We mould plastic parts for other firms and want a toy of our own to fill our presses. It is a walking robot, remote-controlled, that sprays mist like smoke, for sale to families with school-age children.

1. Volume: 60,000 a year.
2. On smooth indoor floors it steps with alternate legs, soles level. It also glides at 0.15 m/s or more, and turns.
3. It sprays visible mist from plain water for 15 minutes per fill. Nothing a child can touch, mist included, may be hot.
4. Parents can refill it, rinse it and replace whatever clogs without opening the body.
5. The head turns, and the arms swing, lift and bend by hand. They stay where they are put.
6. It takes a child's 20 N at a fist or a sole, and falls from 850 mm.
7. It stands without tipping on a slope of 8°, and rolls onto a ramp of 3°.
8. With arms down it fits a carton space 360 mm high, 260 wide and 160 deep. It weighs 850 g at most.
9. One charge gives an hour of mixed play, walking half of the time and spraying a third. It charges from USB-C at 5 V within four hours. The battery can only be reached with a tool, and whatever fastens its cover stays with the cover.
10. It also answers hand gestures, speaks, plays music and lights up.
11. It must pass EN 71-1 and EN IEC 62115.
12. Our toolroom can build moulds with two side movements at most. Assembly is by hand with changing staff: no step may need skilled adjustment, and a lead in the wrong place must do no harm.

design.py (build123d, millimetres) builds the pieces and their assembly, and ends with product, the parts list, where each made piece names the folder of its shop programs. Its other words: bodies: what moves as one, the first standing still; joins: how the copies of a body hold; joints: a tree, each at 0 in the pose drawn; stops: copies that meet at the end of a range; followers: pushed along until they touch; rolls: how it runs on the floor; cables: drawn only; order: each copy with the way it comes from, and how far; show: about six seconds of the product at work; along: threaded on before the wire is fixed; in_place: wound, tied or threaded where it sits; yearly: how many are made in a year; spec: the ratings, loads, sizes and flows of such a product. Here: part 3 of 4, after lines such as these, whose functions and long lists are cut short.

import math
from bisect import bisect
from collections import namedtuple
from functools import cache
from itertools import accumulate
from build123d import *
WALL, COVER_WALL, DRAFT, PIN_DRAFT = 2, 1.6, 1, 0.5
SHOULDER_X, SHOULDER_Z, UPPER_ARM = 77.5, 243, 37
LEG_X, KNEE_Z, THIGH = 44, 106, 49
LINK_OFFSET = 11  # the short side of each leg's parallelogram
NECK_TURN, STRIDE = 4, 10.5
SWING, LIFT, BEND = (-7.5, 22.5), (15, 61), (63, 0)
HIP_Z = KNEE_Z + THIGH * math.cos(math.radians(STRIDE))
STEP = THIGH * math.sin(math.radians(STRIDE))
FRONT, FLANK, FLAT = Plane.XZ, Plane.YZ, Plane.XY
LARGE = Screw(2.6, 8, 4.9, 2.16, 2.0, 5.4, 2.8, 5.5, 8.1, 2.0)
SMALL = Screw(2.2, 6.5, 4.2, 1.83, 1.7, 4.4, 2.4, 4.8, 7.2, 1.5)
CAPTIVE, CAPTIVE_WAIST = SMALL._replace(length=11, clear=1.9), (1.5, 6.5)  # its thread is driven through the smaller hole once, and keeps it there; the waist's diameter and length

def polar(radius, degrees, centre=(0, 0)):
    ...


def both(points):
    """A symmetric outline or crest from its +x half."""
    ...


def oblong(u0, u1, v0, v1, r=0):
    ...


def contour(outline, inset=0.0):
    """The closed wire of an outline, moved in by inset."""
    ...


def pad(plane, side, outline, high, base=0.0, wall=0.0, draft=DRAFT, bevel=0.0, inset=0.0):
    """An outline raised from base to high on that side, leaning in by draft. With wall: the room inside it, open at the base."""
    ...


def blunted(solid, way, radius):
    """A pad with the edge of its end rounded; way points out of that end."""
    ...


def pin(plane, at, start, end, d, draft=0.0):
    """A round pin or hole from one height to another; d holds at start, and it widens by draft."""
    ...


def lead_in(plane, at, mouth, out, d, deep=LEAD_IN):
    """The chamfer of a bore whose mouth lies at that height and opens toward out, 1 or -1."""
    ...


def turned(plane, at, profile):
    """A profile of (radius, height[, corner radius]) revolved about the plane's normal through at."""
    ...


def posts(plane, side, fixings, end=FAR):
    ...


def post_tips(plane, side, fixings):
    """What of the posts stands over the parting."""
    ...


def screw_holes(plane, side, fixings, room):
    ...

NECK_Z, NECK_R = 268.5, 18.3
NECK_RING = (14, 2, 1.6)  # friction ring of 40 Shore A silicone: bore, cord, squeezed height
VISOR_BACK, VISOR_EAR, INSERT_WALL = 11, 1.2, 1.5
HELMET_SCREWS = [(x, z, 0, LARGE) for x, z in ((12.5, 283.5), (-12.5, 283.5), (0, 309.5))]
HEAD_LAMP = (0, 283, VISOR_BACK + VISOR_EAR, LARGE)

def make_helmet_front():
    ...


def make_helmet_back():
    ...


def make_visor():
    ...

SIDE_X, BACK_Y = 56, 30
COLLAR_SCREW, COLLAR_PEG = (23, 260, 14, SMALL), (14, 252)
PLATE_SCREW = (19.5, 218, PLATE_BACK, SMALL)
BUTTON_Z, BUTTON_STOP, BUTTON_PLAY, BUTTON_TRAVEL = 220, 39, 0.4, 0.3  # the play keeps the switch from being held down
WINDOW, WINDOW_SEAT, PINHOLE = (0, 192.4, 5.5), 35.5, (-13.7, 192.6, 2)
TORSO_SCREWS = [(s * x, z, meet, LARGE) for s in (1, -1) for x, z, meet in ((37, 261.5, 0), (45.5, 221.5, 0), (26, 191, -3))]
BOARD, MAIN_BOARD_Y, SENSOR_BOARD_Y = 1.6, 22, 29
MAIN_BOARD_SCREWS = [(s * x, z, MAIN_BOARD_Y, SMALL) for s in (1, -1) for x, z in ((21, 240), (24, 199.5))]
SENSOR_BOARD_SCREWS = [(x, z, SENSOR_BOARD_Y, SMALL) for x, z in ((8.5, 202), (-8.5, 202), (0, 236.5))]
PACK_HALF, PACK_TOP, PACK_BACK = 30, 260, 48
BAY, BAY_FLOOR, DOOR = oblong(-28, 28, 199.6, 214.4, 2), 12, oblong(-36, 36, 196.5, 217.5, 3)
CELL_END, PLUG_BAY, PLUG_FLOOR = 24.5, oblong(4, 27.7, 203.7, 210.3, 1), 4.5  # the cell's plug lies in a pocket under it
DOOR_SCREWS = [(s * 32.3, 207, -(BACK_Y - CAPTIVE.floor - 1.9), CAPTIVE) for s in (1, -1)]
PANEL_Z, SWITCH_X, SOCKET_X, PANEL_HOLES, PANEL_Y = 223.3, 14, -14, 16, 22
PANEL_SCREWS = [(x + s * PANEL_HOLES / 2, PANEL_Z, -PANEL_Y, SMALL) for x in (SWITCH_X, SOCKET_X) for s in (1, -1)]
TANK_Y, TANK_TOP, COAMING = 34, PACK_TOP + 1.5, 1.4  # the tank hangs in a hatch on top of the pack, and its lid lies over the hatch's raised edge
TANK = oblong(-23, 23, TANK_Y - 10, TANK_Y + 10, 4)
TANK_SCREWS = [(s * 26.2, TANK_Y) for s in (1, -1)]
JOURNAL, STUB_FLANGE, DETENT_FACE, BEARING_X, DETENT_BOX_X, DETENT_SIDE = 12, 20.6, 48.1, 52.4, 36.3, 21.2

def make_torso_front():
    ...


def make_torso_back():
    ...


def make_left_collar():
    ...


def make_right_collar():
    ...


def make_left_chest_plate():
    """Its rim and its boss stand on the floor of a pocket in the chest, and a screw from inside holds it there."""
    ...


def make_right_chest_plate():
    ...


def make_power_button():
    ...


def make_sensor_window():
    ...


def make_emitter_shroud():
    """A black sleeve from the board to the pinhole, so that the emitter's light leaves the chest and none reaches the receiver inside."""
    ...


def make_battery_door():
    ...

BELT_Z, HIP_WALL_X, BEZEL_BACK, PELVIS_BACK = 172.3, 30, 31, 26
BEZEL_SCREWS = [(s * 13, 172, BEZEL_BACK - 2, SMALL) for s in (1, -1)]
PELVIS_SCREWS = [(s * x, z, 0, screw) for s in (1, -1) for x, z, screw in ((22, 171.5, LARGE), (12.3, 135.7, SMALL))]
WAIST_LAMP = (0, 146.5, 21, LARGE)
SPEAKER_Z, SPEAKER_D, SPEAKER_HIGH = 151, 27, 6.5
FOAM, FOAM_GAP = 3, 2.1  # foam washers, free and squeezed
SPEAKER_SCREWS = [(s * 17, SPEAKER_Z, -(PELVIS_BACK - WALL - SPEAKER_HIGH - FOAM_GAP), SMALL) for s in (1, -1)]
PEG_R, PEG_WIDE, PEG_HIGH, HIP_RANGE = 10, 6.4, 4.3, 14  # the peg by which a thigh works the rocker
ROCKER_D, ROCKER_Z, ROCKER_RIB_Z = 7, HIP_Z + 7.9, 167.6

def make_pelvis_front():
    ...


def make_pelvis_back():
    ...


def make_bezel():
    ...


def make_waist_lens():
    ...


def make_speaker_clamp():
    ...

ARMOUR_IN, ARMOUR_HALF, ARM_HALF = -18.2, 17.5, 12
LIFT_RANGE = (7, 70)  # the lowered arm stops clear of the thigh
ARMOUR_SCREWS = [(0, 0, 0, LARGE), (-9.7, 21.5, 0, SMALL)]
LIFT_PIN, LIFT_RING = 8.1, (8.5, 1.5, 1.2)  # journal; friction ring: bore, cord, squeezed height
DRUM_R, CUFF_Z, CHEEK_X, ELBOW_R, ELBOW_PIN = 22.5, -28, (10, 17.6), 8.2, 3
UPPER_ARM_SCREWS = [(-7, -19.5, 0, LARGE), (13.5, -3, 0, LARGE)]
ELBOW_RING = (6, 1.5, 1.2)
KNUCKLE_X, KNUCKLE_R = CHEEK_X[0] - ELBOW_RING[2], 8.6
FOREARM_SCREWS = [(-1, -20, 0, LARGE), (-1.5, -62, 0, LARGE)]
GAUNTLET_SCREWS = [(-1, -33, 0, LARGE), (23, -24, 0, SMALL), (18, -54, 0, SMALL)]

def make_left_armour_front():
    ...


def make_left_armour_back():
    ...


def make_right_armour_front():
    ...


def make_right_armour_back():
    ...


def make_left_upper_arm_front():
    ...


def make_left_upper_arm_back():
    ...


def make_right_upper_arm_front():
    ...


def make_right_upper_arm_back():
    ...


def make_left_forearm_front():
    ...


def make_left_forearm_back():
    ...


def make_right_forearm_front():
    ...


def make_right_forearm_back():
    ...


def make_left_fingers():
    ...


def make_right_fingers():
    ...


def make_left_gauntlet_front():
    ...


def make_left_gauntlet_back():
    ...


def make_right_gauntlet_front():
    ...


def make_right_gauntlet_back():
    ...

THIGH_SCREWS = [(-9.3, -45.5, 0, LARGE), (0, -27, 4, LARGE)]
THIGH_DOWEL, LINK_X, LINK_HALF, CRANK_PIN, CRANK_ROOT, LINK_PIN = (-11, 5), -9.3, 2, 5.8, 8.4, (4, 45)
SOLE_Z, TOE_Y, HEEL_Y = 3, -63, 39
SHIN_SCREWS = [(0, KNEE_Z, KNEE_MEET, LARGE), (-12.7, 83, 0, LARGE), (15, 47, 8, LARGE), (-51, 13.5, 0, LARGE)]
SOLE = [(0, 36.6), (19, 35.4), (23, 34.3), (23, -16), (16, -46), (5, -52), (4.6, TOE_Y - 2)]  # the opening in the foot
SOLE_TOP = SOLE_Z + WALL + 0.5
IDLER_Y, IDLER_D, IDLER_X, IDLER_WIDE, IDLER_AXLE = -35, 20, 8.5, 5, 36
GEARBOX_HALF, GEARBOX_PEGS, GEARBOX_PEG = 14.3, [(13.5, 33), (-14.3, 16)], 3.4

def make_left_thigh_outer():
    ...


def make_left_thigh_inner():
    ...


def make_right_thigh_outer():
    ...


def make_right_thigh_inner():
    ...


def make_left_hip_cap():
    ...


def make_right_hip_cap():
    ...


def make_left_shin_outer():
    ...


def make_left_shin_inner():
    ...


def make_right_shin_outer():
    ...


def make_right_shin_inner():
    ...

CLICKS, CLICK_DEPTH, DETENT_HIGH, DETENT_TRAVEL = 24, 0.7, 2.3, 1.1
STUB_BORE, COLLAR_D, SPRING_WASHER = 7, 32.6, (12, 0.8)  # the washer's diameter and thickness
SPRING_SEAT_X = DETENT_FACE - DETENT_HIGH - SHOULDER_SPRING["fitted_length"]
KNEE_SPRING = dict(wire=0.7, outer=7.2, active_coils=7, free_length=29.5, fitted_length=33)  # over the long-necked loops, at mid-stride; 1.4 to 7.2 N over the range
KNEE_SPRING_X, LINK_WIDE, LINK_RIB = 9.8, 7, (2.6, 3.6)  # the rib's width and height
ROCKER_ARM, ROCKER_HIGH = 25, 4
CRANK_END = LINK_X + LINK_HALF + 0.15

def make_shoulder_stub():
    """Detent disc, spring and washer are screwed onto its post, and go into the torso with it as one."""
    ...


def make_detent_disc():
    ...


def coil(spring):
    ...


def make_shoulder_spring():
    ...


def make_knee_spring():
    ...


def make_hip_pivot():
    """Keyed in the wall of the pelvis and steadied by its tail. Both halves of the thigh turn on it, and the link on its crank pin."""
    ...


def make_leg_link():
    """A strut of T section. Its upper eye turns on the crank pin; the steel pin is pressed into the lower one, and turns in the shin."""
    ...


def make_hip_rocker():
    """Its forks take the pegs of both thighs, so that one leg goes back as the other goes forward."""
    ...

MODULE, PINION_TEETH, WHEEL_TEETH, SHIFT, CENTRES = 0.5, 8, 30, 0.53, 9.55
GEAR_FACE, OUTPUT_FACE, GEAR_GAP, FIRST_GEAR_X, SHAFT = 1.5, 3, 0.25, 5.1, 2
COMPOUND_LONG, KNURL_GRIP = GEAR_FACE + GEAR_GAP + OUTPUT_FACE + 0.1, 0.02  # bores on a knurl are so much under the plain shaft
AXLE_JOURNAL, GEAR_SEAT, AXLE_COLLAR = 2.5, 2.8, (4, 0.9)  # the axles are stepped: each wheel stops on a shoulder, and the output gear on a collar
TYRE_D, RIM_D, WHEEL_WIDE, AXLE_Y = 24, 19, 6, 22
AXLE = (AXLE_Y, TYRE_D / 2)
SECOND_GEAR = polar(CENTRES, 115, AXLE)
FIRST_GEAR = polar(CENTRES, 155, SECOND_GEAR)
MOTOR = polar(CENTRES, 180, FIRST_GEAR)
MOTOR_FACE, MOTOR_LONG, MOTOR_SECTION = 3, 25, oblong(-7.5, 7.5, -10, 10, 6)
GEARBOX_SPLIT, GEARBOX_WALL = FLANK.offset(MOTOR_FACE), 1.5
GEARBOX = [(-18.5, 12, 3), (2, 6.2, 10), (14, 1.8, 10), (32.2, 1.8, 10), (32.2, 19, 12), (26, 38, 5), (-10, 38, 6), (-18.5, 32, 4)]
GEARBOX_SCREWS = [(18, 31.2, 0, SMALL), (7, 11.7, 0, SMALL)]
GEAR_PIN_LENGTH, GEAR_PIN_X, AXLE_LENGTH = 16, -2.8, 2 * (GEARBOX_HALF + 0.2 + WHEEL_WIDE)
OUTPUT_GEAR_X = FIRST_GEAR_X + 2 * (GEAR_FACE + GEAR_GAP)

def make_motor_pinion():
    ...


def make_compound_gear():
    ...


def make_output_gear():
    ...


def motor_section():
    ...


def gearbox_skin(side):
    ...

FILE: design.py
def gearbox(side):
    high, under = GEARBOX_HALF - side * MOTOR_FACE, FIRST_GEAR_X - 0.2 - MOTOR_FACE
    thrust = [(p, FIRST_GEAR_X + COMPOUND_LONG + GEAR_GAP + x - MOTOR_FACE) for p, x in ((FIRST_GEAR, 0), (SECOND_GEAR, GEAR_FACE + GEAR_GAP))]  # the lid's bosses over the gears
    with BuildPart() as room:
        add(blunted(pad(GEARBOX_SPLIT, side, GEARBOX, high, wall=GEARBOX_WALL, draft=PIN_DRAFT + 0.2), (side, 0, 0), GEARBOX_WALL / 2))
        plain = room.part
        add(posts(GEARBOX_SPLIT, side, GEARBOX_SCREWS), mode=Mode.SUBTRACT)
        if side > 0:
            collar = pin(GEARBOX_SPLIT, MOTOR, 0.05, 12, 8.8, PIN_DRAFT) - pad(GEARBOX_SPLIT, 1, oblong(MOTOR[0] + 1.2, MOTOR[0] + 9, 10, 40), 13, -1)
            add(collar - pin(GEARBOX_SPLIT, MOTOR, 0, 13, 6.1, -PIN_DRAFT), mode=Mode.SUBTRACT)  # the collar centres the motor
            add([pin(GEARBOX_SPLIT, p, x, 12, 4.2, DRAFT) for p, x in thrust], mode=Mode.SUBTRACT)
        else:
            add(pin(GEARBOX_SPLIT, AXLE, 2.8 - high, -high, AXLE_JOURNAL + 2.6, PIN_DRAFT), mode=Mode.SUBTRACT)
    with BuildPart() as part:
        add(gearbox_skin(side))
        add(room.part, mode=Mode.SUBTRACT)
        add(post_tips(GEARBOX_SPLIT, side, GEARBOX_SCREWS))
        if side < 0:
            add([pin(GEARBOX_SPLIT, p, under, 1 - high, 3.9, PIN_DRAFT) for p in (FIRST_GEAR, SECOND_GEAR)])
            add(pin(GEARBOX_SPLIT, SECOND_GEAR, under - 0.5, under + GEAR_FACE + GEAR_GAP, 3.8, -PIN_DRAFT) - pin(GEARBOX_SPLIT, FIRST_GEAR, 0, 9, 2 * CENTRES, PIN_DRAFT))  # a crescent that bears the second gear
            add([pin(GEARBOX_SPLIT, p, GEAR_PIN_X - MOTOR_FACE, 9, SHAFT + 0.01, PIN_DRAFT) for p in (FIRST_GEAR, SECOND_GEAR)], mode=Mode.SUBTRACT)
            add(pad(GEARBOX_SPLIT, -1, motor_section(), MOTOR_LONG, 5, draft=PIN_DRAFT + 0.05, inset=-0.25), mode=Mode.SUBTRACT)
            add([pin(GEARBOX_SPLIT, MOTOR, -20, -30, 10.2), pad(GEARBOX_SPLIT, -1, oblong(MOTOR[0] - 3.6, MOTOR[0] + 3.6, MOTOR[1] + 3, MOTOR[1] + 8.6), 30, 24, draft=0)], mode=Mode.SUBTRACT)
        else:
            add([pin(GEARBOX_SPLIT, p, GEAR_PIN_X + GEAR_PIN_LENGTH + 0.2 - MOTOR_FACE, 0, SHAFT + 0.05) for p in (FIRST_GEAR, SECOND_GEAR)], mode=Mode.SUBTRACT)
            add([lead_in(GEARBOX_SPLIT, p, x, -1, SHAFT + 0.05, 0.3) for p, x in thrust], mode=Mode.SUBTRACT)
        add([*screw_holes(GEARBOX_SPLIT, side, GEARBOX_SCREWS, plain), pin(GEARBOX_SPLIT, AXLE, 0, side * 20, AXLE_JOURNAL + 0.1)], mode=Mode.SUBTRACT)
    return part.part


def make_gearbox_case():
    return gearbox(-1)


def make_gearbox_lid():
    return gearbox(1)


def make_wheel():
    r = RIM_D / 2
    with BuildPart() as part:
        add(turned(FLAT, (0, 0), [((SHAFT - KNURL_GRIP) / 2, 0), (r + 1, 0), (r + 0.95, 1), (r, 1), (r - 0.1, WHEEL_WIDE - 0.4), (r - 0.4, WHEEL_WIDE), (r - 1.4, WHEEL_WIDE), (r - 1.5, 1.5), (2.6, 1.5), (2.5, WHEEL_WIDE), ((SHAFT - KNURL_GRIP) / 2, WHEEL_WIDE)]))
        add(lead_in(FLAT, (0, 0), 0, -1, SHAFT, 0.15), mode=Mode.SUBTRACT)
    return part.part


def make_tyre():
    with BuildPart() as part:
        add(turned(FLAT, (0, 0), [(RIM_D / 2 - 0.4, 1), (TYRE_D / 2, 1, 0.8), (TYRE_D / 2, WHEEL_WIDE, 0.8), (RIM_D / 2 - 0.4, WHEEL_WIDE)]))
    return part.part


def make_idler_wheel():
    r = IDLER_D / 2
    with BuildPart() as part:
        add(turned(FLAT, (0, 0), [((SHAFT - KNURL_GRIP) / 2, 0), (r, 0, 0.6), (r - 0.05, IDLER_WIDE, 0.6), (r - 1.6, IDLER_WIDE), (r - 1.7, 1.6), (2.6, 1.6), (2.5, IDLER_WIDE), ((SHAFT - KNURL_GRIP) / 2, IDLER_WIDE)]))
        add(lead_in(FLAT, (0, 0), 0, -1, SHAFT, 0.15), mode=Mode.SUBTRACT)
    return part.part


def steel_pin(d, length):
    with BuildPart() as part:
        Cylinder(d / 2, length, align=(Align.CENTER, Align.CENTER, Align.MIN))
        chamfer(part.edges().filter_by(GeomType.CIRCLE), d / 10)
    return part.part


def axle_profile(*steps):
    """Radius and height along a stepped axle with chamfered ends; a step is (diameter, the height at which it ends)."""
    starts, (end_d, length) = [0, *(z for _, z in steps)], steps[-1]
    corners = [(d / 2, z) for (d, end), start in zip(steps, starts) for z in (start, end)]
    return [(0, 0), (end_d / 2 - 0.3, 0), (end_d / 2, 0.3), *corners[1:-1], (end_d / 2, length - 0.3), (end_d / 2 - 0.3, length), (0, length)]


GEAR_SEAT_Z = AXLE_LENGTH / 2 + OUTPUT_GEAR_X
DRIVE_AXLE = axle_profile((SHAFT, WHEEL_WIDE), (AXLE_JOURNAL, GEAR_SEAT_Z), (GEAR_SEAT, GEAR_SEAT_Z + OUTPUT_FACE), (AXLE_COLLAR[0], GEAR_SEAT_Z + OUTPUT_FACE + AXLE_COLLAR[1]),
                          (AXLE_JOURNAL, AXLE_LENGTH - WHEEL_WIDE), (SHAFT, AXLE_LENGTH))
IDLER_SHAFT = axle_profile((SHAFT, IDLER_AXLE / 2 - IDLER_X), (AXLE_JOURNAL, IDLER_AXLE / 2 + IDLER_X), (SHAFT, IDLER_AXLE))


def make_drive_axle():
    """Knurled under the wheels and the output gear."""
    with BuildPart() as part:
        add(turned(FLAT, (0, 0), DRIVE_AXLE))
    return part.part


def make_idler_axle():
    """Knurled under the wheels."""
    with BuildPart() as part:
        add(turned(FLAT, (0, 0), IDLER_SHAFT))
    return part.part


def make_sole():
    with BuildPart() as part:
        add(pad(FLAT, 1, both(SOLE[:-1] + [(4.6, TOE_Y + 0.4)]), SOLE_TOP, SOLE_TOP - WALL, draft=0, inset=0.2))
        add(pad(FLAT, 1, oblong(-4.3, 4.3, TOE_Y + 0.6, TOE_Y + 9, 1), SOLE_TOP - 1, 1.6, draft=0))  # the skid under the toe
        for s in (1, -1):
            add(pad(FLAT, 1, [(s * 21.3, 26), (s * 25, 26), (s * 25, -15), (s * 22.5, -25), (s * 18.5, -25), (s * 21.3, -14)], SOLE_TOP + 1.6, SOLE_TOP, draft=0))
            add(pad(FLAT, 1, oblong(s * (IDLER_X - 0.7), s * (IDLER_X + IDLER_WIDE + 0.7), IDLER_Y - 9.6, IDLER_Y + 9.6, 0.6), 10, draft=0), mode=Mode.SUBTRACT)
        add(pad(FLAT, 1, both([(15, 1), (15, 10.5), (21, 10.5), (21, 32.6)]), 10, draft=0), mode=Mode.SUBTRACT)
    return part.part


# ---------------------------------------------------------------- Mist unit
TANK_FLOOR, TANK_RIM, WELD_Z, DECK = TANK_TOP - 20, TANK_TOP + 0.6, TANK_TOP + 1, TANK_TOP + WALL  # the tank's rim stands in a groove under the lid, whose floor is welded
DIRECTOR = (0.65, 0.44)  # width and height of the energy director on the rim. It is drawn as moulded; the weld melts it, and closes the gap beside it
LID, LID_EDGE = oblong(-PACK_HALF, PACK_HALF, TANK_Y - 12.8, PACK_BACK + 3.5, 4), 1.2  # the lid is a tray that sheds spilt water over a drip edge behind the pack
SEAL_D, SEAL_BORES, SEAL_HIGH, DISC_D, DISC_HIGH = 19, (10, 7.4), 3.5, 16, 0.6  # the seal's upper lip covers the piezo ring's electrode
BEAD_R, BEAD_WIDE, BEAD_HIGH = 6.6, 1.2, 0.35  # a bead on the lid and one in the cap squeeze the seal by a fifth, with some 45 N
CAP_R, CAP_EAR, NOZZLE_TOP = SEAL_D / 2 + 1.8, 2.2, DECK + SEAL_HIGH + WALL + 3.5
NOZZLE, FILLER, TETHER = (0, TANK_Y), (16.4, TANK_Y + 3), (10, PACK_BACK)
NOZZLE_SCREWS = [polar(CAP_R + SMALL.head / 2 + 0.1, a, NOZZLE) for a in (-19, 161)]
WICK_D, FILLER_BORE, VENT = 8, 6, 1
WICK_SPRING = dict(wire=0.4, outer=7, active_coils=4, free_length=9, fitted_length=5)
WICK_Z = TANK_FLOOR + WALL - 1  # the wick's foot stands below the floor, in a sump that holds its spring
SUMP_Z = WICK_Z - WICK_SPRING["fitted_length"]
DISC_Z = DECK + (SEAL_HIGH - DISC_HIGH) / 2


def tank_skin(wall=0.0):
    sump = pin(FLAT, NOZZLE, SUMP_Z - WALL + wall, TANK_FLOOR + WALL + 1, WICK_D + 0.5 + 2 * (WALL - wall), DRAFT)
    return pad(FLAT.offset(TANK_RIM), -1, TANK, TANK_RIM - TANK_FLOOR, wall=wall, bevel=1) + sump


def make_water_tank():
    wide, high = DIRECTOR
    with BuildPart() as director:
        add(pad(FLAT, 1, TANK, TANK_RIM + high, TANK_RIM, draft=31, inset=(WALL - wide) / 2))
        add(pad(FLAT, 1, TANK, TANK_RIM + high, TANK_RIM, draft=-31, inset=(WALL + wide) / 2), mode=Mode.SUBTRACT)
    with BuildPart() as part:
        add(tank_skin())
        add(tank_skin(WALL), mode=Mode.SUBTRACT)
        add([director.part, turned(FLAT, NOZZLE, [(1.8, SUMP_Z - 1), (3.1, SUMP_Z - 1), (3, SUMP_Z + 1.5), (1.9, SUMP_Z + 1.5)])])  # the spigot holds the wick's spring
    return part.part


def bead(z, way):
    return turned(FLAT, NOZZLE, [(BEAD_R + s * (BEAD_WIDE / 2 + flare), z + way * h) for s, flare, h in ((-1, 0.4, -0.2), (1, 0.4, -0.2), (1, 0, BEAD_HIGH), (-1, 0, BEAD_HIGH))])

def make_tank_lid():
    with BuildPart() as edge:
        add([pad(FLAT, 1, LID, DECK + LID_EDGE, TANK_TOP), pad(FLAT.offset(TANK_TOP), -1, LID, LID_EDGE)])
        add([pad(FLAT, 1, LID, DECK + 2, DECK, draft=-DRAFT, inset=LID_EDGE), pad(FLAT.offset(TANK_TOP), -1, LID, 2, draft=-DRAFT, inset=LID_EDGE)], mode=Mode.SUBTRACT)
        add(pad(FLAT, 1, oblong(-20, 20, PACK_BACK, PACK_BACK + 5), DECK + 2, DECK, draft=-DRAFT), mode=Mode.SUBTRACT)  # the spillway
    with BuildPart() as part:
        add(edge.part)
        add(pad(FLAT, 1, TANK, WELD_Z, TANK_TOP, draft=0, inset=-0.1) - pad(FLAT, 1, TANK, WELD_Z, TANK_TOP, draft=0, inset=WALL + 0.1), mode=Mode.SUBTRACT)
        add(pin(FLAT, NOZZLE, WICK_Z + 2.5, TANK_TOP, WICK_D + 2.8, DRAFT) - pad(FLAT.offset(TANK_TOP), -1, oblong(-8, 8, TANK_Y - 1.5, TANK_Y + 1.5), 20, draft=-DRAFT))  # the wick's cage, slotted up to the lid
        add([bead(DECK, 1), pin(FLAT, FILLER, TANK_TOP - 1.5, TANK_TOP, FILLER_BORE + 2.2, DRAFT), *(pin(FLAT, p, TANK_TOP - 4.2, TANK_TOP, SMALL.boss, DRAFT) for p in NOZZLE_SCREWS)])
        add([*(pin(FLAT, p, DECK - 5, DECK, SMALL.pilot - 0.05, PIN_DRAFT) for p in NOZZLE_SCREWS), *(pin(FLAT, p, TANK_TOP, DECK, SMALL.clear) for p in TANK_SCREWS), pin(FLAT, TETHER, TANK_TOP, DECK, 3)], mode=Mode.SUBTRACT)
        add([pin(FLAT, NOZZLE, DECK, WICK_Z, WICK_D + 0.2, PIN_DRAFT), pin(FLAT, FILLER, TANK_TOP - 2, DECK, FILLER_BORE - 0.2, PIN_DRAFT), lead_in(FLAT, FILLER, DECK, 1, FILLER_BORE - 0.1)], mode=Mode.SUBTRACT)
    return part.part


def nozzle_cap_skin():
    hood = oblong(-3.6, 3.6, NECK_R + 0.5, TANK_Y)
    return pin(FLAT, NOZZLE, DECK, DECK + SEAL_HIGH + WALL, 2 * CAP_R, -DRAFT) + pad(FLAT, 1, hood, DECK + SEAL_HIGH + WALL, DECK)


def make_nozzle_cap():
    """A cup over the seal, with a hood over the disc's leads. It comes off from outside, and the wick can then be drawn out."""
    seat = DECK + SEAL_HIGH
    with BuildPart() as part:
        with BuildSketch(FLAT.offset(DECK)):
            SlotCenterPoint(NOZZLE, NOZZLE_SCREWS[0], 6.2)
            with Locations(NOZZLE_SCREWS):
                Circle(SMALL.clear / 2, mode=Mode.SUBTRACT)
        extrude(amount=CAP_EAR)
        add([nozzle_cap_skin(), pin(FLAT, NOZZLE, NOZZLE_TOP, seat + 1, 11, DRAFT)])
        add([pin(FLAT, NOZZLE, seat, DECK - 1, SEAL_D + 0.5, DRAFT), pad(FLAT, 1, oblong(-2.2, 2.2, 15, TANK_Y), seat, DECK - 1), pad(FLAT, 1, oblong(-5, 5, 15, LID[0][1] + LID_EDGE + 0.2), DECK + LID_EDGE + 0.2, DECK - 1)], mode=Mode.SUBTRACT)
        add(bead(seat, -1))
        add(pin(FLAT, NOZZLE, seat - 1, NOZZLE_TOP + 1, 7.3, 2), mode=Mode.SUBTRACT)
    return part.part


def make_filler_plug():
    with BuildPart() as part:
        with BuildSketch(FLAT.offset(DECK)):
            with Locations(FILLER):
                Circle(5)
            SlotCenterPoint([(a + b) / 2 for a, b in zip(FILLER, TETHER)], TETHER, 4.4)
            SlotCenterPoint(polar(4.5, 50, FILLER), polar(7, 50, FILLER), 4)  # grip
        extrude(amount=1.4)
        add([pin(FLAT, FILLER, DECK - 4.5, DECK, FILLER_BORE + 0.25, PIN_DRAFT), pin(FLAT, TETHER, TANK_TOP - 1, DECK, 3.06), pin(FLAT, TETHER, TANK_TOP - 1.5, TANK_TOP - 0.1, 2.9, 24)])
        add([pin(FLAT, FILLER, DECK - 6, DECK + 0.2, 3, -2), pin(FLAT, FILLER, DECK, DECK + 2, VENT)], mode=Mode.SUBTRACT)  # the tank breathes to the outside
    return part.part


def make_wick_spring():
    return coil(WICK_SPRING)


# ---------------------------------------------------------------- Boards, with their parts on +z
MAIN_BOARD_Z = 220
MAIN_BOARD = oblong(-28, 28, -24.5, 24, 2)
MAIN_BOARD_HOLES = [(-x, z - MAIN_BOARD_Z) for x, z, *_ in MAIN_BOARD_SCREWS]
XH, PH, ZH, PICO, PAD_PITCH = 2.5, 2, 1.5, 1.25, 3.6  # pitches of JST XH, PH and ZH plugs, of Molex PicoBlade plugs, which pass the hip pivots and the throat, and of solder holes
# Each kind of lead has a plug of its own series or number of pins, and fits no other socket. A plug of three has its middle pin empty
SOCKETS = {"cell": (-23, -11.6, 2, XH), "switch": (-23, -3.5, 3, ZH), "charge": (23, -3.5, 3, PH), "waist lamp": (23, -11, 2, PH), "left motor": (-14.5, -19.5, 2, PICO), "speaker": (-7, -19.5, 2, ZH),
           "sensor": (3.6, -19.5, 5, PH), "right motor": (14.5, -19.5, 2, PICO), "head lamp": (6, 19.5, 2, PH), "mist": (-10, 21, 3, PICO)}  # middle, number of pins and pitch
SENSOR_BOARD = [(x, z - BUTTON_Z, 1) for x, z in both([(17, 185), (17, 198), (12.5, 206), (7, 209), (7, 240.5)])]
SENSOR_BOARD_HOLES = [(x, z - BUTTON_Z) for x, z, *_ in SENSOR_BOARD_SCREWS]
SENSOR_PADS, LAMP_PADS = (0, 187.3 - BUTTON_Z), (0, 15.6)  # the middle of the row of solder holes, and of the socket behind a lamp
LAMP_BOARD = oblong(-5, 5, -3.6, 18.6, 1)


def bare_board(outline, holes, d):
    with BuildPart() as part:
        with BuildSketch():
            add(Face(contour(outline)))
            with Locations(holes):
                Circle(d / 2, mode=Mode.SUBTRACT)
        extrude(amount=BOARD, dir=(0, 0, 1))
    return part.part


def make_main_board():
    return bare_board(MAIN_BOARD, MAIN_BOARD_HOLES, SMALL.clear)


def make_sensor_board():
    return bare_board(SENSOR_BOARD, SENSOR_BOARD_HOLES, SMALL.clear)


def make_lamp_board():
    return bare_board(LAMP_BOARD, [(0, 0)], LARGE.clear)


# ---------------------------------------------------------------- Bought parts
CELL_D, CELL_LONG, SWITCH_TRAVEL, SWITCH_EAR, SOCKET_EAR, WASHER = 14.5, 52, 3, 0.6, 1, 0.5


def tapping_screw(size):
    r, head = size.d / 2, size.head / 2
    with BuildPart() as part:
        add(turned(FLAT, (0, 0), [(0, -size.length), (0.25, -size.length), (r, 0.8 * size.d - size.length), (r, 0), (head, 0), (head, 0.58 * size.high), (0.67 * head, size.high), (0, size.high)]))
        with BuildSketch(FLAT.offset(size.high)):
            Rectangle(size.d, 0.55)
            Rectangle(0.55, size.d)
        extrude(amount=-0.5 * size.high, mode=Mode.SUBTRACT)
    return part.part


def make_door_screw():
    waist, long = CAPTIVE_WAIST
    with BuildPart() as part:
        add(tapping_screw(CAPTIVE))
        add(pin(FLAT, (0, 0), -long, 0, CAPTIVE.d + 1) - pin(FLAT, (0, 0), -long, 0, waist), mode=Mode.SUBTRACT)
    return part.part


def m3_washer(d, thick):
    with BuildPart() as part:
        Cylinder(d / 2, thick, align=(Align.CENTER, Align.CENTER, Align.MIN))
        Hole(1.6)
    return part.part


def foam_washer(bore):
    with BuildPart() as part:
        Cylinder(bore / 2 + 3, FOAM)
        Hole(bore / 2)
    return part.part


def o_ring(bore, cord):
    with BuildPart() as part:
        Torus((bore + cord) / 2, cord / 2)
    return part.part


def make_motor_can():
    """Size 130: 25 x 20 x 15, with its two tags and the capacitor across them."""
    with BuildPart() as part:
        add(pad(FLAT, -1, MOTOR_SECTION, MOTOR_LONG, draft=0))
        add([pin(FLAT, (0, 0), 0, 1.6, 6), pin(FLAT, (0, 0), -MOTOR_LONG, -MOTOR_LONG - 2, 10)])
        add([pad(FLAT, -1, oblong(x - 0.8, x + 0.8, 7, 7.5), MOTOR_LONG + 3, MOTOR_LONG, draft=0) for x in (-2.3, 2.3)])
        add(pad(FLAT, -1, oblong(-2, 2, 5.4, 7), MOTOR_LONG + 1.4, MOTOR_LONG, draft=0))
        add([pin(FLAT, (0, 0), 2, -MOTOR_LONG - 1.5, SHAFT + 0.04), pin(FLAT, (0, 0), -2, -17, 13.6)], mode=Mode.SUBTRACT)
    return part.part


def make_motor_rotor():
    with BuildPart() as part:
        add([pin(FLAT, (0, 0), 9.5, -MOTOR_LONG - 1.3, SHAFT), pin(FLAT, (0, 0), -2.2, -16.8, 12.8)])
    return part.part


def make_cell():
    with BuildPart() as part:
        Cylinder(CELL_D / 2, CELL_LONG)
        fillet(part.edges().filter_by(GeomType.CIRCLE), 1)
    return part.part


def make_cell_plug():
    """Plug and socket, mated."""
    with BuildPart() as part:
        Box(13.5, 6, 4.6, align=(Align.CENTER, Align.CENTER, Align.MIN))
    return part.part


def make_speaker():
    r = SPEAKER_D / 2
    with BuildPart() as part:
        add(turned(FLAT, (0, 0), [(0, 0.8), (4, 1.6), (r - 1.5, 0.5), (r - 1.5, 0), (r, 0), (r, 2.4), (7, 3.8), (6.5, 3.8), (6.5, SPEAKER_HIGH), (0, SPEAKER_HIGH)]))
    return part.part


def make_mist_disc():
    with BuildPart() as part:
        Cylinder(DISC_D / 2, DISC_HIGH, align=(Align.CENTER, Align.CENTER, Align.MIN))
        add(pin(FLAT, (0, 0), 0.15, 1, 7.6), mode=Mode.SUBTRACT)  # the pierced membrane within the piezo ring
    return part.part


def make_disc_seal():
    groove = DISC_Z - DECK
    with BuildPart() as part:
        add(pin(FLAT, (0, 0), 0, SEAL_HIGH, SEAL_D))
        add([pin(FLAT, (0, 0), -1, groove, SEAL_BORES[0]), pin(FLAT, (0, 0), groove, groove + DISC_HIGH, DISC_D), pin(FLAT, (0, 0), groove, SEAL_HIGH, SEAL_BORES[1])], mode=Mode.SUBTRACT)
    return part.part


def make_emitter():
    """Size T-1, its leads cut off."""
    with BuildPart() as part:
        add(turned(FLAT, (0, 0), [(0, 0), (1.9, 0), (1.9, 1), (1.5, 1), (1.5, 5.3, 1.4), (0, 5.3)]))
    return part.part


def make_wick():
    with BuildPart() as part:
        Cylinder(WICK_D / 2, DISC_Z - WICK_Z, align=(Align.CENTER, Align.CENTER, Align.MIN))
    return part.part


def panel_part(ear, deep, tags):
    """Ears on z = 0, with the body and its solder tags below."""
    with BuildPart() as part:
        with BuildSketch():
            RectangleRounded(PANEL_HOLES + 5, 5.8, 1)
            with GridLocations(PANEL_HOLES, 0, 2, 1):
                Circle(SMALL.clear / 2, mode=Mode.SUBTRACT)
        extrude(amount=-ear)
        add([pad(FLAT, -1, oblong(-5.5, 5.5, -2.9, 2.9), deep, draft=0), *(pad(FLAT, -1, oblong(x - 0.7, x + 0.7, -0.2, 0.2), deep + 3, draft=0) for x in tags)])
    return part.part


def make_slide_switch():
    with BuildPart() as part:
        add(panel_part(SWITCH_EAR, 5.5, (-3, 0, 3)))
        add([pad(FLAT, -1, oblong(-1.5 - SWITCH_TRAVEL / 2, 1.5 + SWITCH_TRAVEL / 2, -1.55, 1.55), 1, -1, draft=0), pad(FLAT, -1, oblong(-4.6, 4.6, -2.25, 2.25), 4.05, 0.65, draft=0)], mode=Mode.SUBTRACT)
    return part.part


def make_switch_slider():
    with BuildPart() as part:
        add([pad(FLAT, -1, oblong(-3, 3, -2.2, 2.2), 4, 0.7, draft=0), pad(FLAT, 1, oblong(-1.5, 1.5, -1.5, 1.5), 10, -1, draft=0)])
    return part.part


def make_charge_socket():
    """USB Type-C mouth, 8.34 x 2.56."""
    with BuildPart() as part:
        add([panel_part(SOCKET_EAR, 4.5, (-1.5, 1.5)), pad(FLAT, 1, oblong(-4.47, 4.47, -1.6, 1.6, 1.5), BACK_Y - PANEL_Y, draft=0)])
        add(pad(FLAT, 1, oblong(-4.17, 4.17, -1.28, 1.28, 1.2), 9, 1.5, draft=0), mode=Mode.SUBTRACT)
        add(pad(FLAT, 1, oblong(-3.3, 3.3, -0.35, 0.35), 6.5, 1, draft=0))
    return part.part


def make_tact_switch():
    with BuildPart() as part:
        Box(6, 6, 3.5, align=(Align.CENTER, Align.CENTER, Align.MIN))
        add([pin(FLAT, (0, 0), 2.5, 4, 3.55), pin(FLAT, (0, 0), 2 - BUTTON_TRAVEL, 3, 4.65)], mode=Mode.SUBTRACT)
    return part.part


def make_tact_plunger():
    with BuildPart() as part:
        add([pin(FLAT, (0, 0), 2, 3, 4.6), pin(FLAT, (0, 0), 3, 5, 3.5)])
    return part.part


# ---------------------------------------------------------------- Places
HANDS = {"left": 1, "right": -1}
ROCK, ROCK_RANGE = (math.degrees(math.atan(polar(PEG_R, 90 - swing)[0] / ROCKER_ARM)) for swing in (STRIDE, HIP_RANGE))
HERE, HEAD, ROCKER = Location(), Rot(0, 0, NECK_TURN), Pos(0, 0, ROCKER_Z) * Rot(0, 0, ROCK)
ALONG_X, FACING_FRONT, FACING_BACK = FLANK.location, FRONT.location, Rot(0, 0, 180) * FRONT.location
OUTWARD = {1: Location(), -1: Rot(0, 0, 180)}
SWUNG = {s: Pos(0, 0, SHOULDER_Z) * Rot(-SWING[s < 0], 0, 0) for s in (1, -1)}
SHOULDER = {s: SWUNG[s] * Pos(s * SHOULDER_X, 0, 0) for s in (1, -1)}
ARM = {s: SHOULDER[s] * Rot(0, -s * LIFT[s < 0], 0) for s in (1, -1)}
ELBOW = {s: ARM[s] * Pos(0, 0, -UPPER_ARM) * Rot(-BEND[s < 0], 0, 0) for s in (1, -1)}
PIVOT = {s: Pos(s * LEG_X, 0, HIP_Z) for s in (1, -1)}
HIP = {s: PIVOT[s] * Rot(-s * STRIDE, 0, 0) for s in (1, -1)}
LINK = {s: PIVOT[s] * Pos(s * LINK_X, LINK_OFFSET, 0) * Rot(-s * STRIDE, 0, 0) * Pos(0, 0, -THIGH / 2) * OUTWARD[s] * ALONG_X for s in (1, -1)}
LEG = {s: Pos(s * LEG_X, -s * STEP, 0) for s in (1, -1)}
AXIAL = {s: Pos(0, 0, SHOULDER_Z) * OUTWARD[s] * ALONG_X for s in (1, -1)}
MAIN_BOARD_AT = Pos(0, -MAIN_BOARD_Y, MAIN_BOARD_Z) * FACING_BACK
SENSOR_BOARD_AT = Pos(0, BOARD - SENSOR_BOARD_Y, BUTTON_Z) * FACING_FRONT
EMITTER_AT = SENSOR_BOARD_AT * Pos(PINHOLE[0], PINHOLE[1] - BUTTON_Z, BOARD)
LAMP_AT = [HEAD * Pos(0, BOARD - VISOR_BACK, HEAD_LAMP[1]) * FACING_FRONT, Pos(0, BOARD - WAIST_LAMP[2], WAIST_LAMP[1]) * FACING_FRONT]
SWITCH_AT, SOCKET_AT = (Pos(x, PANEL_Y, PANEL_Z) * FACING_BACK for x in (SWITCH_X, SOCKET_X))
CELL_AT = Pos(CELL_END - CELL_LONG / 2, BAY_FLOOR + CELL_D / 2, DOOR_SCREWS[0][1])
CELL_PLUG_AT = Pos(16.5, PLUG_FLOOR, DOOR_SCREWS[0][1]) * FACING_BACK


def knee_hooks(s):
    """Where the knee spring's loops bear on the far sides of the thigh's post and the shin's."""
    top, foot = ((frame[s] * Pos(s * KNEE_SPRING_X, *post[:2])).position for frame, post in ((HIP, THIGH_SCREWS[0]), (LEG, SHIN_SCREWS[1])))
    outward = (top - foot).normalized() * (LARGE.boss / 2 + 0.1 + KNEE_SPRING["wire"] / 2)
    return top + outward, foot - outward


def between(a, b, length):
    """The place of a spring of that length along z, midway from a to b, with its loops square to the posts."""
    return Plane((a + b) / 2, x_dir=(b - a).cross(Vector(1, 0, 0)), z_dir=b - a).location * Pos(0, 0, -length / 2)


def meshed(driver, turn, follower):
    """The angle at which a wheel about follower meshes with a pinion about driver."""
    way = math.degrees(math.atan2(follower[1] - driver[1], follower[0] - driver[0]))
    return way + 180 - (turn - way) * PINION_TEETH / WHEEL_TEETH + 180 / WHEEL_TEETH


FIRST_TURN = meshed(MOTOR, 0, FIRST_GEAR)
SECOND_TURN = meshed(FIRST_GEAR, FIRST_TURN, SECOND_GEAR)
OUTPUT_TURN = meshed(SECOND_GEAR, SECOND_TURN, AXLE)


def in_foot(at, x, turn=0.0, facing=1):
    """The same place in the left and the right foot."""
    return [LEG[s] * ALONG_X * Pos(*at, x) * Rot(90 - 90 * facing, 0, turn) for s in (1, -1)]


def wheels_at(at, x):
    return [place for pair_of in zip(in_foot(at, x), in_foot(at, -x, facing=-1)) for place in pair_of]


def driven(frame, plane, fixings, size, hand=1, under=None, way=1):
    """Screws of one size that go into the fixings along the plane's normal, or against it."""
    seats = [plane.from_local_coords((f[0], f[1], f[2] - way * (f[3].floor if under is None else under))) for f in fixings if f[3] == size]
    return [frame * Plane((hand * p.X, p.Y, p.Z), z_dir=(-way * hand * plane.z_dir.X, -way * plane.z_dir.Y, -way * plane.z_dir.Z)).location for p in seats]


def screw_groups(size):
    groups = {
        "helmet": driven(HEAD, FRONT, HELMET_SCREWS, size), "head lamp": driven(HEAD, FRONT, [HEAD_LAMP], size, under=VISOR_EAR + BOARD),
        "torso": driven(HERE, FRONT, TORSO_SCREWS, size), "trims": driven(HERE, FRONT, both([COLLAR_SCREW]) + both([PLATE_SCREW]), size),
        "sensor board": driven(HERE, FRONT, SENSOR_BOARD_SCREWS, size, under=BOARD), "main board": driven(HERE, FRONT, MAIN_BOARD_SCREWS, size, under=BOARD),
        "panel": driven(HERE, FRONT, PANEL_SCREWS[:2], size, under=SWITCH_EAR, way=-1) + driven(HERE, FRONT, PANEL_SCREWS[2:], size, under=SOCKET_EAR, way=-1),
        "door": driven(HERE, FRONT, DOOR_SCREWS, size), "nozzle": driven(HERE, FLAT, [(*p, DECK, SMALL) for p in NOZZLE_SCREWS], size, under=CAP_EAR, way=-1),
        "tank": driven(HERE, FLAT, [(*p, TANK_TOP, SMALL) for p in TANK_SCREWS], size, under=WALL, way=-1), "pelvis": driven(HERE, FRONT, PELVIS_SCREWS, size),
        "bezel": driven(HERE, FRONT, BEZEL_SCREWS, size), "waist lamp": driven(HERE, FRONT, [WAIST_LAMP], size, under=BOARD), "speaker": driven(HERE, FRONT, SPEAKER_SCREWS, size, way=-1)}
    for hand, s in HANDS.items():
        for name, frame, plane, fixings in (("armour", SHOULDER, FRONT, ARMOUR_SCREWS), ("upper arm", ARM, FRONT, UPPER_ARM_SCREWS), ("forearm", ELBOW, FRONT, FOREARM_SCREWS),
                                            ("gauntlet", ELBOW, FRONT, GAUNTLET_SCREWS), ("thigh", HIP, FLANK, THIGH_SCREWS), ("shin", LEG, FLANK, SHIN_SCREWS)):
            groups[f"{hand} {name}"] = driven(frame[s], plane, fixings, size, s)
        groups[f"{hand} crank"] = driven(PIVOT[s], FLANK, [(LINK_OFFSET, 0, CRANK_END, LARGE)], size, s, WASHER, -1)
        groups[f"{hand} detent"] = driven(SWUNG[s], FLANK, [(0, 0, SPRING_SEAT_X, LARGE)], size, s, SPRING_WASHER[1])
        groups[f"{hand} gearbox"] = driven(LEG[s], GEARBOX_SPLIT, GEARBOX_SCREWS, size)
    return groups


SCREWS = {"Screw": screw_groups(LARGE), "Small screw": screw_groups(SMALL), "Door screw": screw_groups(CAPTIVE)}


def screws(*groups):
    """The copies of those groups."""
    return [f"{name}-{k}" for name, places in SCREWS.items() for k, group in enumerate((g for g in places for _ in places[g]), 1) if group in groups]


def point(frame, *p):
    return [round(v, 3) for v in (frame * Pos(*p)).position]


def way(frame, *v):
    return [round(c, 5) for c in ((frame * Pos(*v)).position - frame.position).normalized()]


if __name__ == "__main__":
    screw, small_screw, dowel, gear_pin, link_pin, idler_axle, washer = tapping_screw(LARGE), tapping_screw(SMALL), steel_pin(ELBOW_PIN, 30), steel_pin(SHAFT, GEAR_PIN_LENGTH), steel_pin(*LINK_PIN), make_idler_axle(), m3_washer(7, WASHER)
    lift_ring, elbow_ring, stub, detent, shoulder_spring = o_ring(*LIFT_RING[:2]), o_ring(*ELBOW_RING[:2]), make_shoulder_stub(), make_detent_disc(), make_shoulder_spring()
    door_screw, spring_washer, knee_spring = make_door_screw(), m3_washer(*SPRING_WASHER), make_knee_spring()
    pivot, link, sole, case, lid, can, rotor = make_hip_pivot(), make_leg_link(), make_sole(), make_gearbox_case(), make_gearbox_lid(), make_motor_can(), make_motor_rotor()
    pinion, compound, output, axle, wheel, tyre, idler, lamp = make_motor_pinion(), make_compound_gear(), make_output_gear(), make_drive_axle(), make_wheel(), make_tyre(), make_idler_wheel(), make_lamp_board()
    assembly = Compound(children=[
        HERE * make_torso_front(),  # Torso front-1
        HERE * make_torso_back(),  # Torso back-1
        HERE * make_left_collar(),  # Left collar trim-1
        HERE * make_right_collar(),  # Right collar trim-1
        HERE * make_left_chest_plate(),  # Left chest plate-1
        HERE * make_right_chest_plate(),  # Right chest plate-1
        HERE * make_power_button(),  # Power button-1
        Pos(0, -WINDOW_SEAT, WINDOW[1]) * FACING_FRONT * make_sensor_window(),  # Sensor window-1
        HERE * make_battery_door(),  # Battery door-1
        CELL_AT * ALONG_X * make_cell(),  # Cell-1
        CELL_PLUG_AT * make_cell_plug(),  # Cell plug-1
        MAIN_BOARD_AT * make_main_board(),  # Main board-1
        SENSOR_BOARD_AT * make_sensor_board(),  # Sensor board-1
        *[place * lamp for place in LAMP_AT],  # Lamp board
        SENSOR_BOARD_AT * Pos(0, 0, BOARD) * make_tact_switch(),  # Tact switch-1
        SENSOR_BOARD_AT * Pos(0, 0, BOARD) * make_tact_plunger(),  # Tact switch plunger-1
        EMITTER_AT * make_emitter(),  # Infrared emitter-1
        EMITTER_AT * make_emitter_shroud(),  # Emitter shroud-1
        SWITCH_AT * make_slide_switch(),  # Slide switch-1
        SWITCH_AT * Pos(SWITCH_TRAVEL / 2, 0, 0) * make_switch_slider(),  # Slide switch knob-1
        SOCKET_AT * make_charge_socket(),  # Charge socket-1
        HERE * make_water_tank(),  # Water tank-1
        HERE * make_tank_lid(),  # Tank lid-1
        HERE * make_nozzle_cap(),  # Nozzle cap-1
        HERE * make_filler_plug(),  # Filler plug-1
        Pos(*NOZZLE, SUMP_Z) * make_wick_spring(),  # Wick spring-1
        Pos(*NOZZLE, WICK_Z) * make_wick(),  # Wick-1
        Pos(*NOZZLE, DECK) * make_disc_seal(),  # Disc seal-1
        Pos(*NOZZLE, DISC_Z) * make_mist_disc(),  # Mist disc-1
        HEAD * make_helmet_front(),  # Helmet front-1
        HEAD * make_helmet_back(),  # Helmet back-1
        HEAD * make_visor(),  # Visor-1
        Pos(0, 0, NECK_Z + 0.1 + WALL + NECK_RING[2] / 2) * o_ring(*NECK_RING[:2]),  # Neck friction ring-1
        HERE * make_pelvis_front(),  # Pelvis front-1
        HERE * make_pelvis_back(),  # Pelvis back-1
        HERE * make_bezel(),  # Bezel-1
        HERE * make_waist_lens(),  # Waist lens-1
        Pos(0, PELVIS_BACK - WALL, SPEAKER_Z) * FACING_FRONT * make_speaker(),  # Speaker-1
        Pos(0, PELVIS_BACK - WALL - SPEAKER_HIGH - FOAM_GAP / 2, SPEAKER_Z) * FACING_FRONT * foam_washer(9),  # Foam washer-1
        HERE * make_speaker_clamp(),  # Speaker clamp-1
        ROCKER * make_hip_rocker(),  # Hip rocker-1
        *[SWUNG[s] * OUTWARD[s] * stub for s in (1, -1)],  # Shoulder stub
        *[AXIAL[s] * Pos(0, 0, DETENT_FACE) * detent for s in (1, -1)],  # Detent disc
        *[AXIAL[s] * Pos(0, 0, SPRING_SEAT_X) * shoulder_spring for s in (1, -1)],  # Shoulder spring
        *[SWUNG[s] * OUTWARD[s] * ALONG_X * Pos(0, 0, SPRING_SEAT_X - SPRING_WASHER[1]) * spring_washer for s in (1, -1)],  # Spring washer
        SHOULDER[1] * make_left_armour_front(),  # Left armour front-1
        SHOULDER[1] * make_left_armour_back(),  # Left armour back-1
        SHOULDER[-1] * make_right_armour_front(),  # Right armour front-1
        SHOULDER[-1] * make_right_armour_back(),  # Right armour back-1
        *[SHOULDER[s] * FACING_FRONT * Pos(0, 0, side * (ARM_HALF + LIFT_RING[2] / 2)) * lift_ring for s in (1, -1) for side in (1, -1)],  # Lift friction ring
        ARM[1] * make_left_upper_arm_front(),  # Left upper arm front-1
        ARM[1] * make_left_upper_arm_back(),  # Left upper arm back-1
        ARM[-1] * make_right_upper_arm_front(),  # Right upper arm front-1
        ARM[-1] * make_right_upper_arm_back(),  # Right upper arm back-1
        *[ELBOW[s] * ALONG_X * Pos(0, 0, -15) * dowel for s in (1, -1)],  # Elbow pin
        *[ELBOW[s] * ALONG_X * Pos(0, 0, side * (KNUCKLE_X + ELBOW_RING[2] / 2)) * elbow_ring for s in (1, -1) for side in (1, -1)],  # Elbow friction ring
        ELBOW[1] * make_left_forearm_front(),  # Left forearm front-1
        ELBOW[1] * make_left_forearm_back(),  # Left forearm back-1
        ELBOW[-1] * make_right_forearm_front(),  # Right forearm front-1
        ELBOW[-1] * make_right_forearm_back(),  # Right forearm back-1
        ELBOW[1] * make_left_fingers(),  # Left finger block-1
        ELBOW[-1] * make_right_fingers(),  # Right finger block-1
        ELBOW[1] * make_left_gauntlet_front(),  # Left gauntlet front-1
        ELBOW[1] * make_left_gauntlet_back(),  # Left gauntlet back-1
        ELBOW[-1] * make_right_gauntlet_front(),  # Right gauntlet front-1
        ELBOW[-1] * make_right_gauntlet_back(),  # Right gauntlet back-1
        *[PIVOT[s] * Rot(0, 90 - 90 * s, 0) * pivot for s in (1, -1)],  # Hip pivot
        *[LINK[s] * link for s in (1, -1)],  # Leg link
        *[between(*knee_hooks(s), KNEE_SPRING["fitted_length"]) * knee_spring for s in (1, -1)],  # Knee spring
        HIP[1] * make_left_thigh_outer(),  # Left thigh outer-1
        HIP[1] * make_left_thigh_inner(),  # Left thigh inner-1
        HIP[-1] * make_right_thigh_outer(),  # Right thigh outer-1
        HIP[-1] * make_right_thigh_inner(),  # Right thigh inner-1
        HIP[1] * make_left_hip_cap(),  # Left hip cap-1
        HIP[-1] * make_right_hip_cap(),  # Right hip cap-1
        LEG[1] * make_left_shin_outer(),  # Left shin outer-1
        LEG[1] * make_left_shin_inner(),  # Left shin inner-1
        LEG[-1] * make_right_shin_outer(),  # Right shin outer-1
        LEG[-1] * make_right_shin_inner(),  # Right shin inner-1
        *[PIVOT[s] * Rot(0, 90 - 90 * s, 0) * ALONG_X * Pos(LINK_OFFSET, 0, CRANK_END) * washer for s in (1, -1)],  # Washer
        *[LEG[s] * ALONG_X * Pos(LINK_OFFSET, KNEE_Z, -LINK_PIN[1] / 2) * link_pin for s in (1, -1)],  # Link pin
        *[LEG[s] * sole for s in (1, -1)],  # Sole
        *[LEG[s] * case for s in (1, -1)],  # Gearbox case
        *[LEG[s] * lid for s in (1, -1)],  # Gearbox lid
        *[place * can for place in in_foot(MOTOR, MOTOR_FACE)],  # Motor can
        *[place * rotor for place in in_foot(MOTOR, MOTOR_FACE)],  # Motor rotor
        *[place * pinion for place in in_foot(MOTOR, FIRST_GEAR_X + OUTPUT_FACE, facing=-1)],  # Motor pinion
        *[place * gear_pin for place in in_foot(FIRST_GEAR, GEAR_PIN_X) + in_foot(SECOND_GEAR, GEAR_PIN_X)],  # Gear pin
        *[place * compound for place in in_foot(FIRST_GEAR, FIRST_GEAR_X, FIRST_TURN) + in_foot(SECOND_GEAR, FIRST_GEAR_X + GEAR_FACE + GEAR_GAP, SECOND_TURN)],  # Compound gear
        *[place * output for place in in_foot(AXLE, OUTPUT_GEAR_X, OUTPUT_TURN)],  # Output gear
        *[place * axle for place in in_foot(AXLE, -AXLE_LENGTH / 2)],  # Drive axle
        *[place * wheel for place in wheels_at(AXLE, AXLE_LENGTH / 2 - WHEEL_WIDE)],  # Wheel
        *[place * tyre for place in wheels_at(AXLE, AXLE_LENGTH / 2 - WHEEL_WIDE)],  # Tyre
        *[place * idler_axle for place in in_foot((IDLER_Y, IDLER_D / 2), -IDLER_AXLE / 2)],  # Idler axle
        *[place * idler for place in wheels_at((IDLER_Y, IDLER_D / 2), IDLER_X)],  # Idler wheel
        *[place * screw for group in SCREWS["Screw"].values() for place in group],  # Screw
        *[place * small_screw for group in SCREWS["Small screw"].values() for place in group],  # Small screw
        *[place * door_screw for place in SCREWS["Door screw"]["door"]],  # Door screw
    ])

# ---------------------------------------------------------------- Product
ORANGE, BLACK, GREY, SILVER, WHITE = "#f57d14 plastic", "#1c1b1a plastic", "#85827a plastic", "#a9a69c plastic", "white plastic"
ACETAL, MOTOR_NAME = "acetal (POM)", "brushed DC motor, size 130, 3.7 V 1 W, 8000 rpm, with knurled shaft and suppression capacitor"
RATIO = WHEEL_TEETH / PINION_TEETH
ELBOW_RANGE, SWING_RANGE = (0, 90), (-45, 135)


def made(material, finish, *names):
    return {name: {"folder": name.lower().replace(" ", "_"), "material": material, "finish": finish} for name in names}


def handed(*names):
    return [f"{hand} {name}" for name in names for hand in ("Left", "Right")]


def put(what, coming=None, travel=0):
    return {"put": [what] if isinstance(what, str) else what, **({"from": coming, "travel": travel} if coming else {})}


def group(name, *steps):
    return {"group": name, "steps": list(steps)}


def hinge(name, on, moves, at, axis, span=None, pose=0.0, **more):
    return {"name": name, "type": "hinge", "on": on, "moves": moves, "at": at, "axis": axis, **({"range": [end - pose for end in span]} if span else {}), **more}


def leads(d, colours, across, *stations):
    """Wires side by side. A station is (body, frame, point, direction) in that frame, and the step from wire to wire where it is not across."""
    def way_of(place):
        return [[on, point(frame, *(Vector(p) + Vector(step[0] if step else across) * place)), way(frame, *v)] for on, frame, p, v, *step in stations]
    return [{"d": d, "finish": f"{colour} plastic", "through": way_of(k - (len(colours) - 1) / 2)} for k, colour in enumerate(colours)]


def socket(name):
    """Where leads leave that plug of the main board."""
    x, z, pins, pitch = SOCKETS[name]
    return "trunk", HERE, (-x, BOARD - MAIN_BOARD_Y, MAIN_BOARD_Z + z), (0, 1, 0), (2 * pitch if pins == 3 else pitch, 0, 0)


X, Y, Z, UP, DOWN, FORE, AFT = [1, 0, 0], [0, 1, 0], [0, 0, 1], [0, 0, 1], [0, 0, -1], [0, -1, 0], [0, 1, 0]
PAIR = ("black", "red")

def arm(hand, s):
    """Bodies, joints, stops, springs and assembly of one arm."""
    k, side = 1 + (s < 0), hand.capitalize()
    front, back = ({part: f"{side} {part} {half}-1" for part in ("armour", "upper arm", "forearm", "gauntlet")} for half in ("front", "back"))
    lift_rings, elbow_rings = ([f"{name} friction ring-{2 * k - n}" for n in (1, 0)] for name in ("Lift", "Elbow"))
    stub, detent, spring, washer = (f"{name}-{k}" for name in ("Shoulder stub", "Detent disc", "Shoulder spring", "Spring washer"))
    swing, lift, elbow = (f"{hand} {name}" for name in ("shoulder swing", "shoulder lift", "elbow"))
    pose = SWING[k - 1], LIFT[k - 1], BEND[k - 1]
    behind = {name: way(frame[s], *AFT) for name, frame in (("armour", SHOULDER), ("upper arm", ARM), ("forearm", ELBOW))}
    ahead = {name: [-c for c in v] for name, v in behind.items()}
    return {
        "bodies": {f"{hand} shoulder": [stub, washer, front["armour"], back["armour"], *lift_rings, *screws(f"{hand} armour", f"{hand} detent")], f"{hand} detent": [detent],
                   f"{hand} upper arm": [front["upper arm"], back["upper arm"], *screws(f"{hand} upper arm")],
                   f"{hand} forearm": [front["forearm"], back["forearm"], front["gauntlet"], back["gauntlet"], f"{side} finger block-1", f"Elbow pin-{k}", *elbow_rings, *screws(f"{hand} forearm", f"{hand} gauntlet")]},
        "joints": [hinge(swing, "trunk", f"{hand} shoulder", [s * SIDE_X, 0, SHOULDER_Z], [-1, 0, 0], SWING_RANGE, pose[0], holds_by=[detent, stub]),
                   {"name": f"{hand} click", "type": "slide", "on": "trunk", "moves": f"{hand} detent", "at": [s * DETENT_FACE, 0, SHOULDER_Z], "axis": [-s, 0, 0], "range": [0, DETENT_TRAVEL]},
                   hinge(lift, f"{hand} shoulder", f"{hand} upper arm", point(SHOULDER[s], 0, 0, 0), way(SHOULDER[s], 0, -s, 0), LIFT_RANGE, pose[1], holds_by=[lift_rings[0], front["upper arm"]]),
                   hinge(elbow, f"{hand} upper arm", f"{hand} forearm", point(ELBOW[s], 0, 0, 0), way(ARM[s], -1, 0, 0), ELBOW_RANGE, pose[2], holds_by=[elbow_rings[0], front["upper arm"]])],
        "stops": [{"joint": joint, "at": at, "between": between} for joint, at, between in (
            (swing, SWING_RANGE[0] - pose[0], [stub, "Torso back-1"]), (swing, SWING_RANGE[1] - pose[0], [stub, "Torso back-1"]),
            (f"{hand} click", 0, [detent, stub]), (f"{hand} click", DETENT_TRAVEL, [detent, washer]),
            (lift, LIFT_RANGE[0] - pose[1], [front["upper arm"], stub]), (lift, LIFT_RANGE[1] - pose[1], [front["upper arm"], front["armour"]]),
            (elbow, ELBOW_RANGE[0] - pose[2], [back["forearm"], back["upper arm"]]), (elbow, ELBOW_RANGE[1] - pose[2], [front["forearm"], front["upper arm"]]))],
        "followers": [{"joint": f"{hand} click", "between": [detent, stub], "toward": -1}],
        "springs": [{"copy": spring, "from": [f"{hand} shoulder", [s * SPRING_SEAT_X, 0, SHOULDER_Z]], "to": [f"{hand} detent", [s * (DETENT_FACE - DETENT_HIGH), 0, SHOULDER_Z]]}],
        "order": [group(
            f"{hand} arm", put(front["forearm"]), put([f"Elbow pin-{k}", f"{side} finger block-1"], behind["forearm"], 30), put(back["forearm"], behind["forearm"], 30), put(screws(f"{hand} forearm"), behind["forearm"], 30),
            *(put(ring, way(ELBOW[s], n, 0, 0), 8) for ring, n in zip(elbow_rings, (1, -1))),
            {"put": [front["upper arm"]], "path": [[ELBOW_PIN / 2 * c for c in ahead["upper arm"]], [60 * c for c in ahead["forearm"]]]}, put(back["upper arm"], behind["upper arm"], 30), put(screws(f"{hand} upper arm"), behind["upper arm"], 25),
            put(front["gauntlet"], ahead["forearm"], 35), put(back["gauntlet"], behind["forearm"], 35), put(screws(f"{hand} gauntlet"), behind["forearm"], 30),
            group(f"{hand} armour front", put(front["armour"]), put([lift_rings[0], stub], behind["armour"], 30)), put(f"@{hand} armour front", ahead["armour"], 30),
            group(f"{hand} armour back", put(back["armour"]), put(lift_rings[1], ahead["armour"], 25)), put(f"@{hand} armour back", behind["armour"], 30), put(screws(f"{hand} armour"), behind["armour"], 30),
            put(detent, [-s, 0, 0], 15), put(spring, [-s, 0, 0], 20), put(washer, [-s, 0, 0], 10), put(screws(f"{hand} detent"), [-s, 0, 0], 15))]}
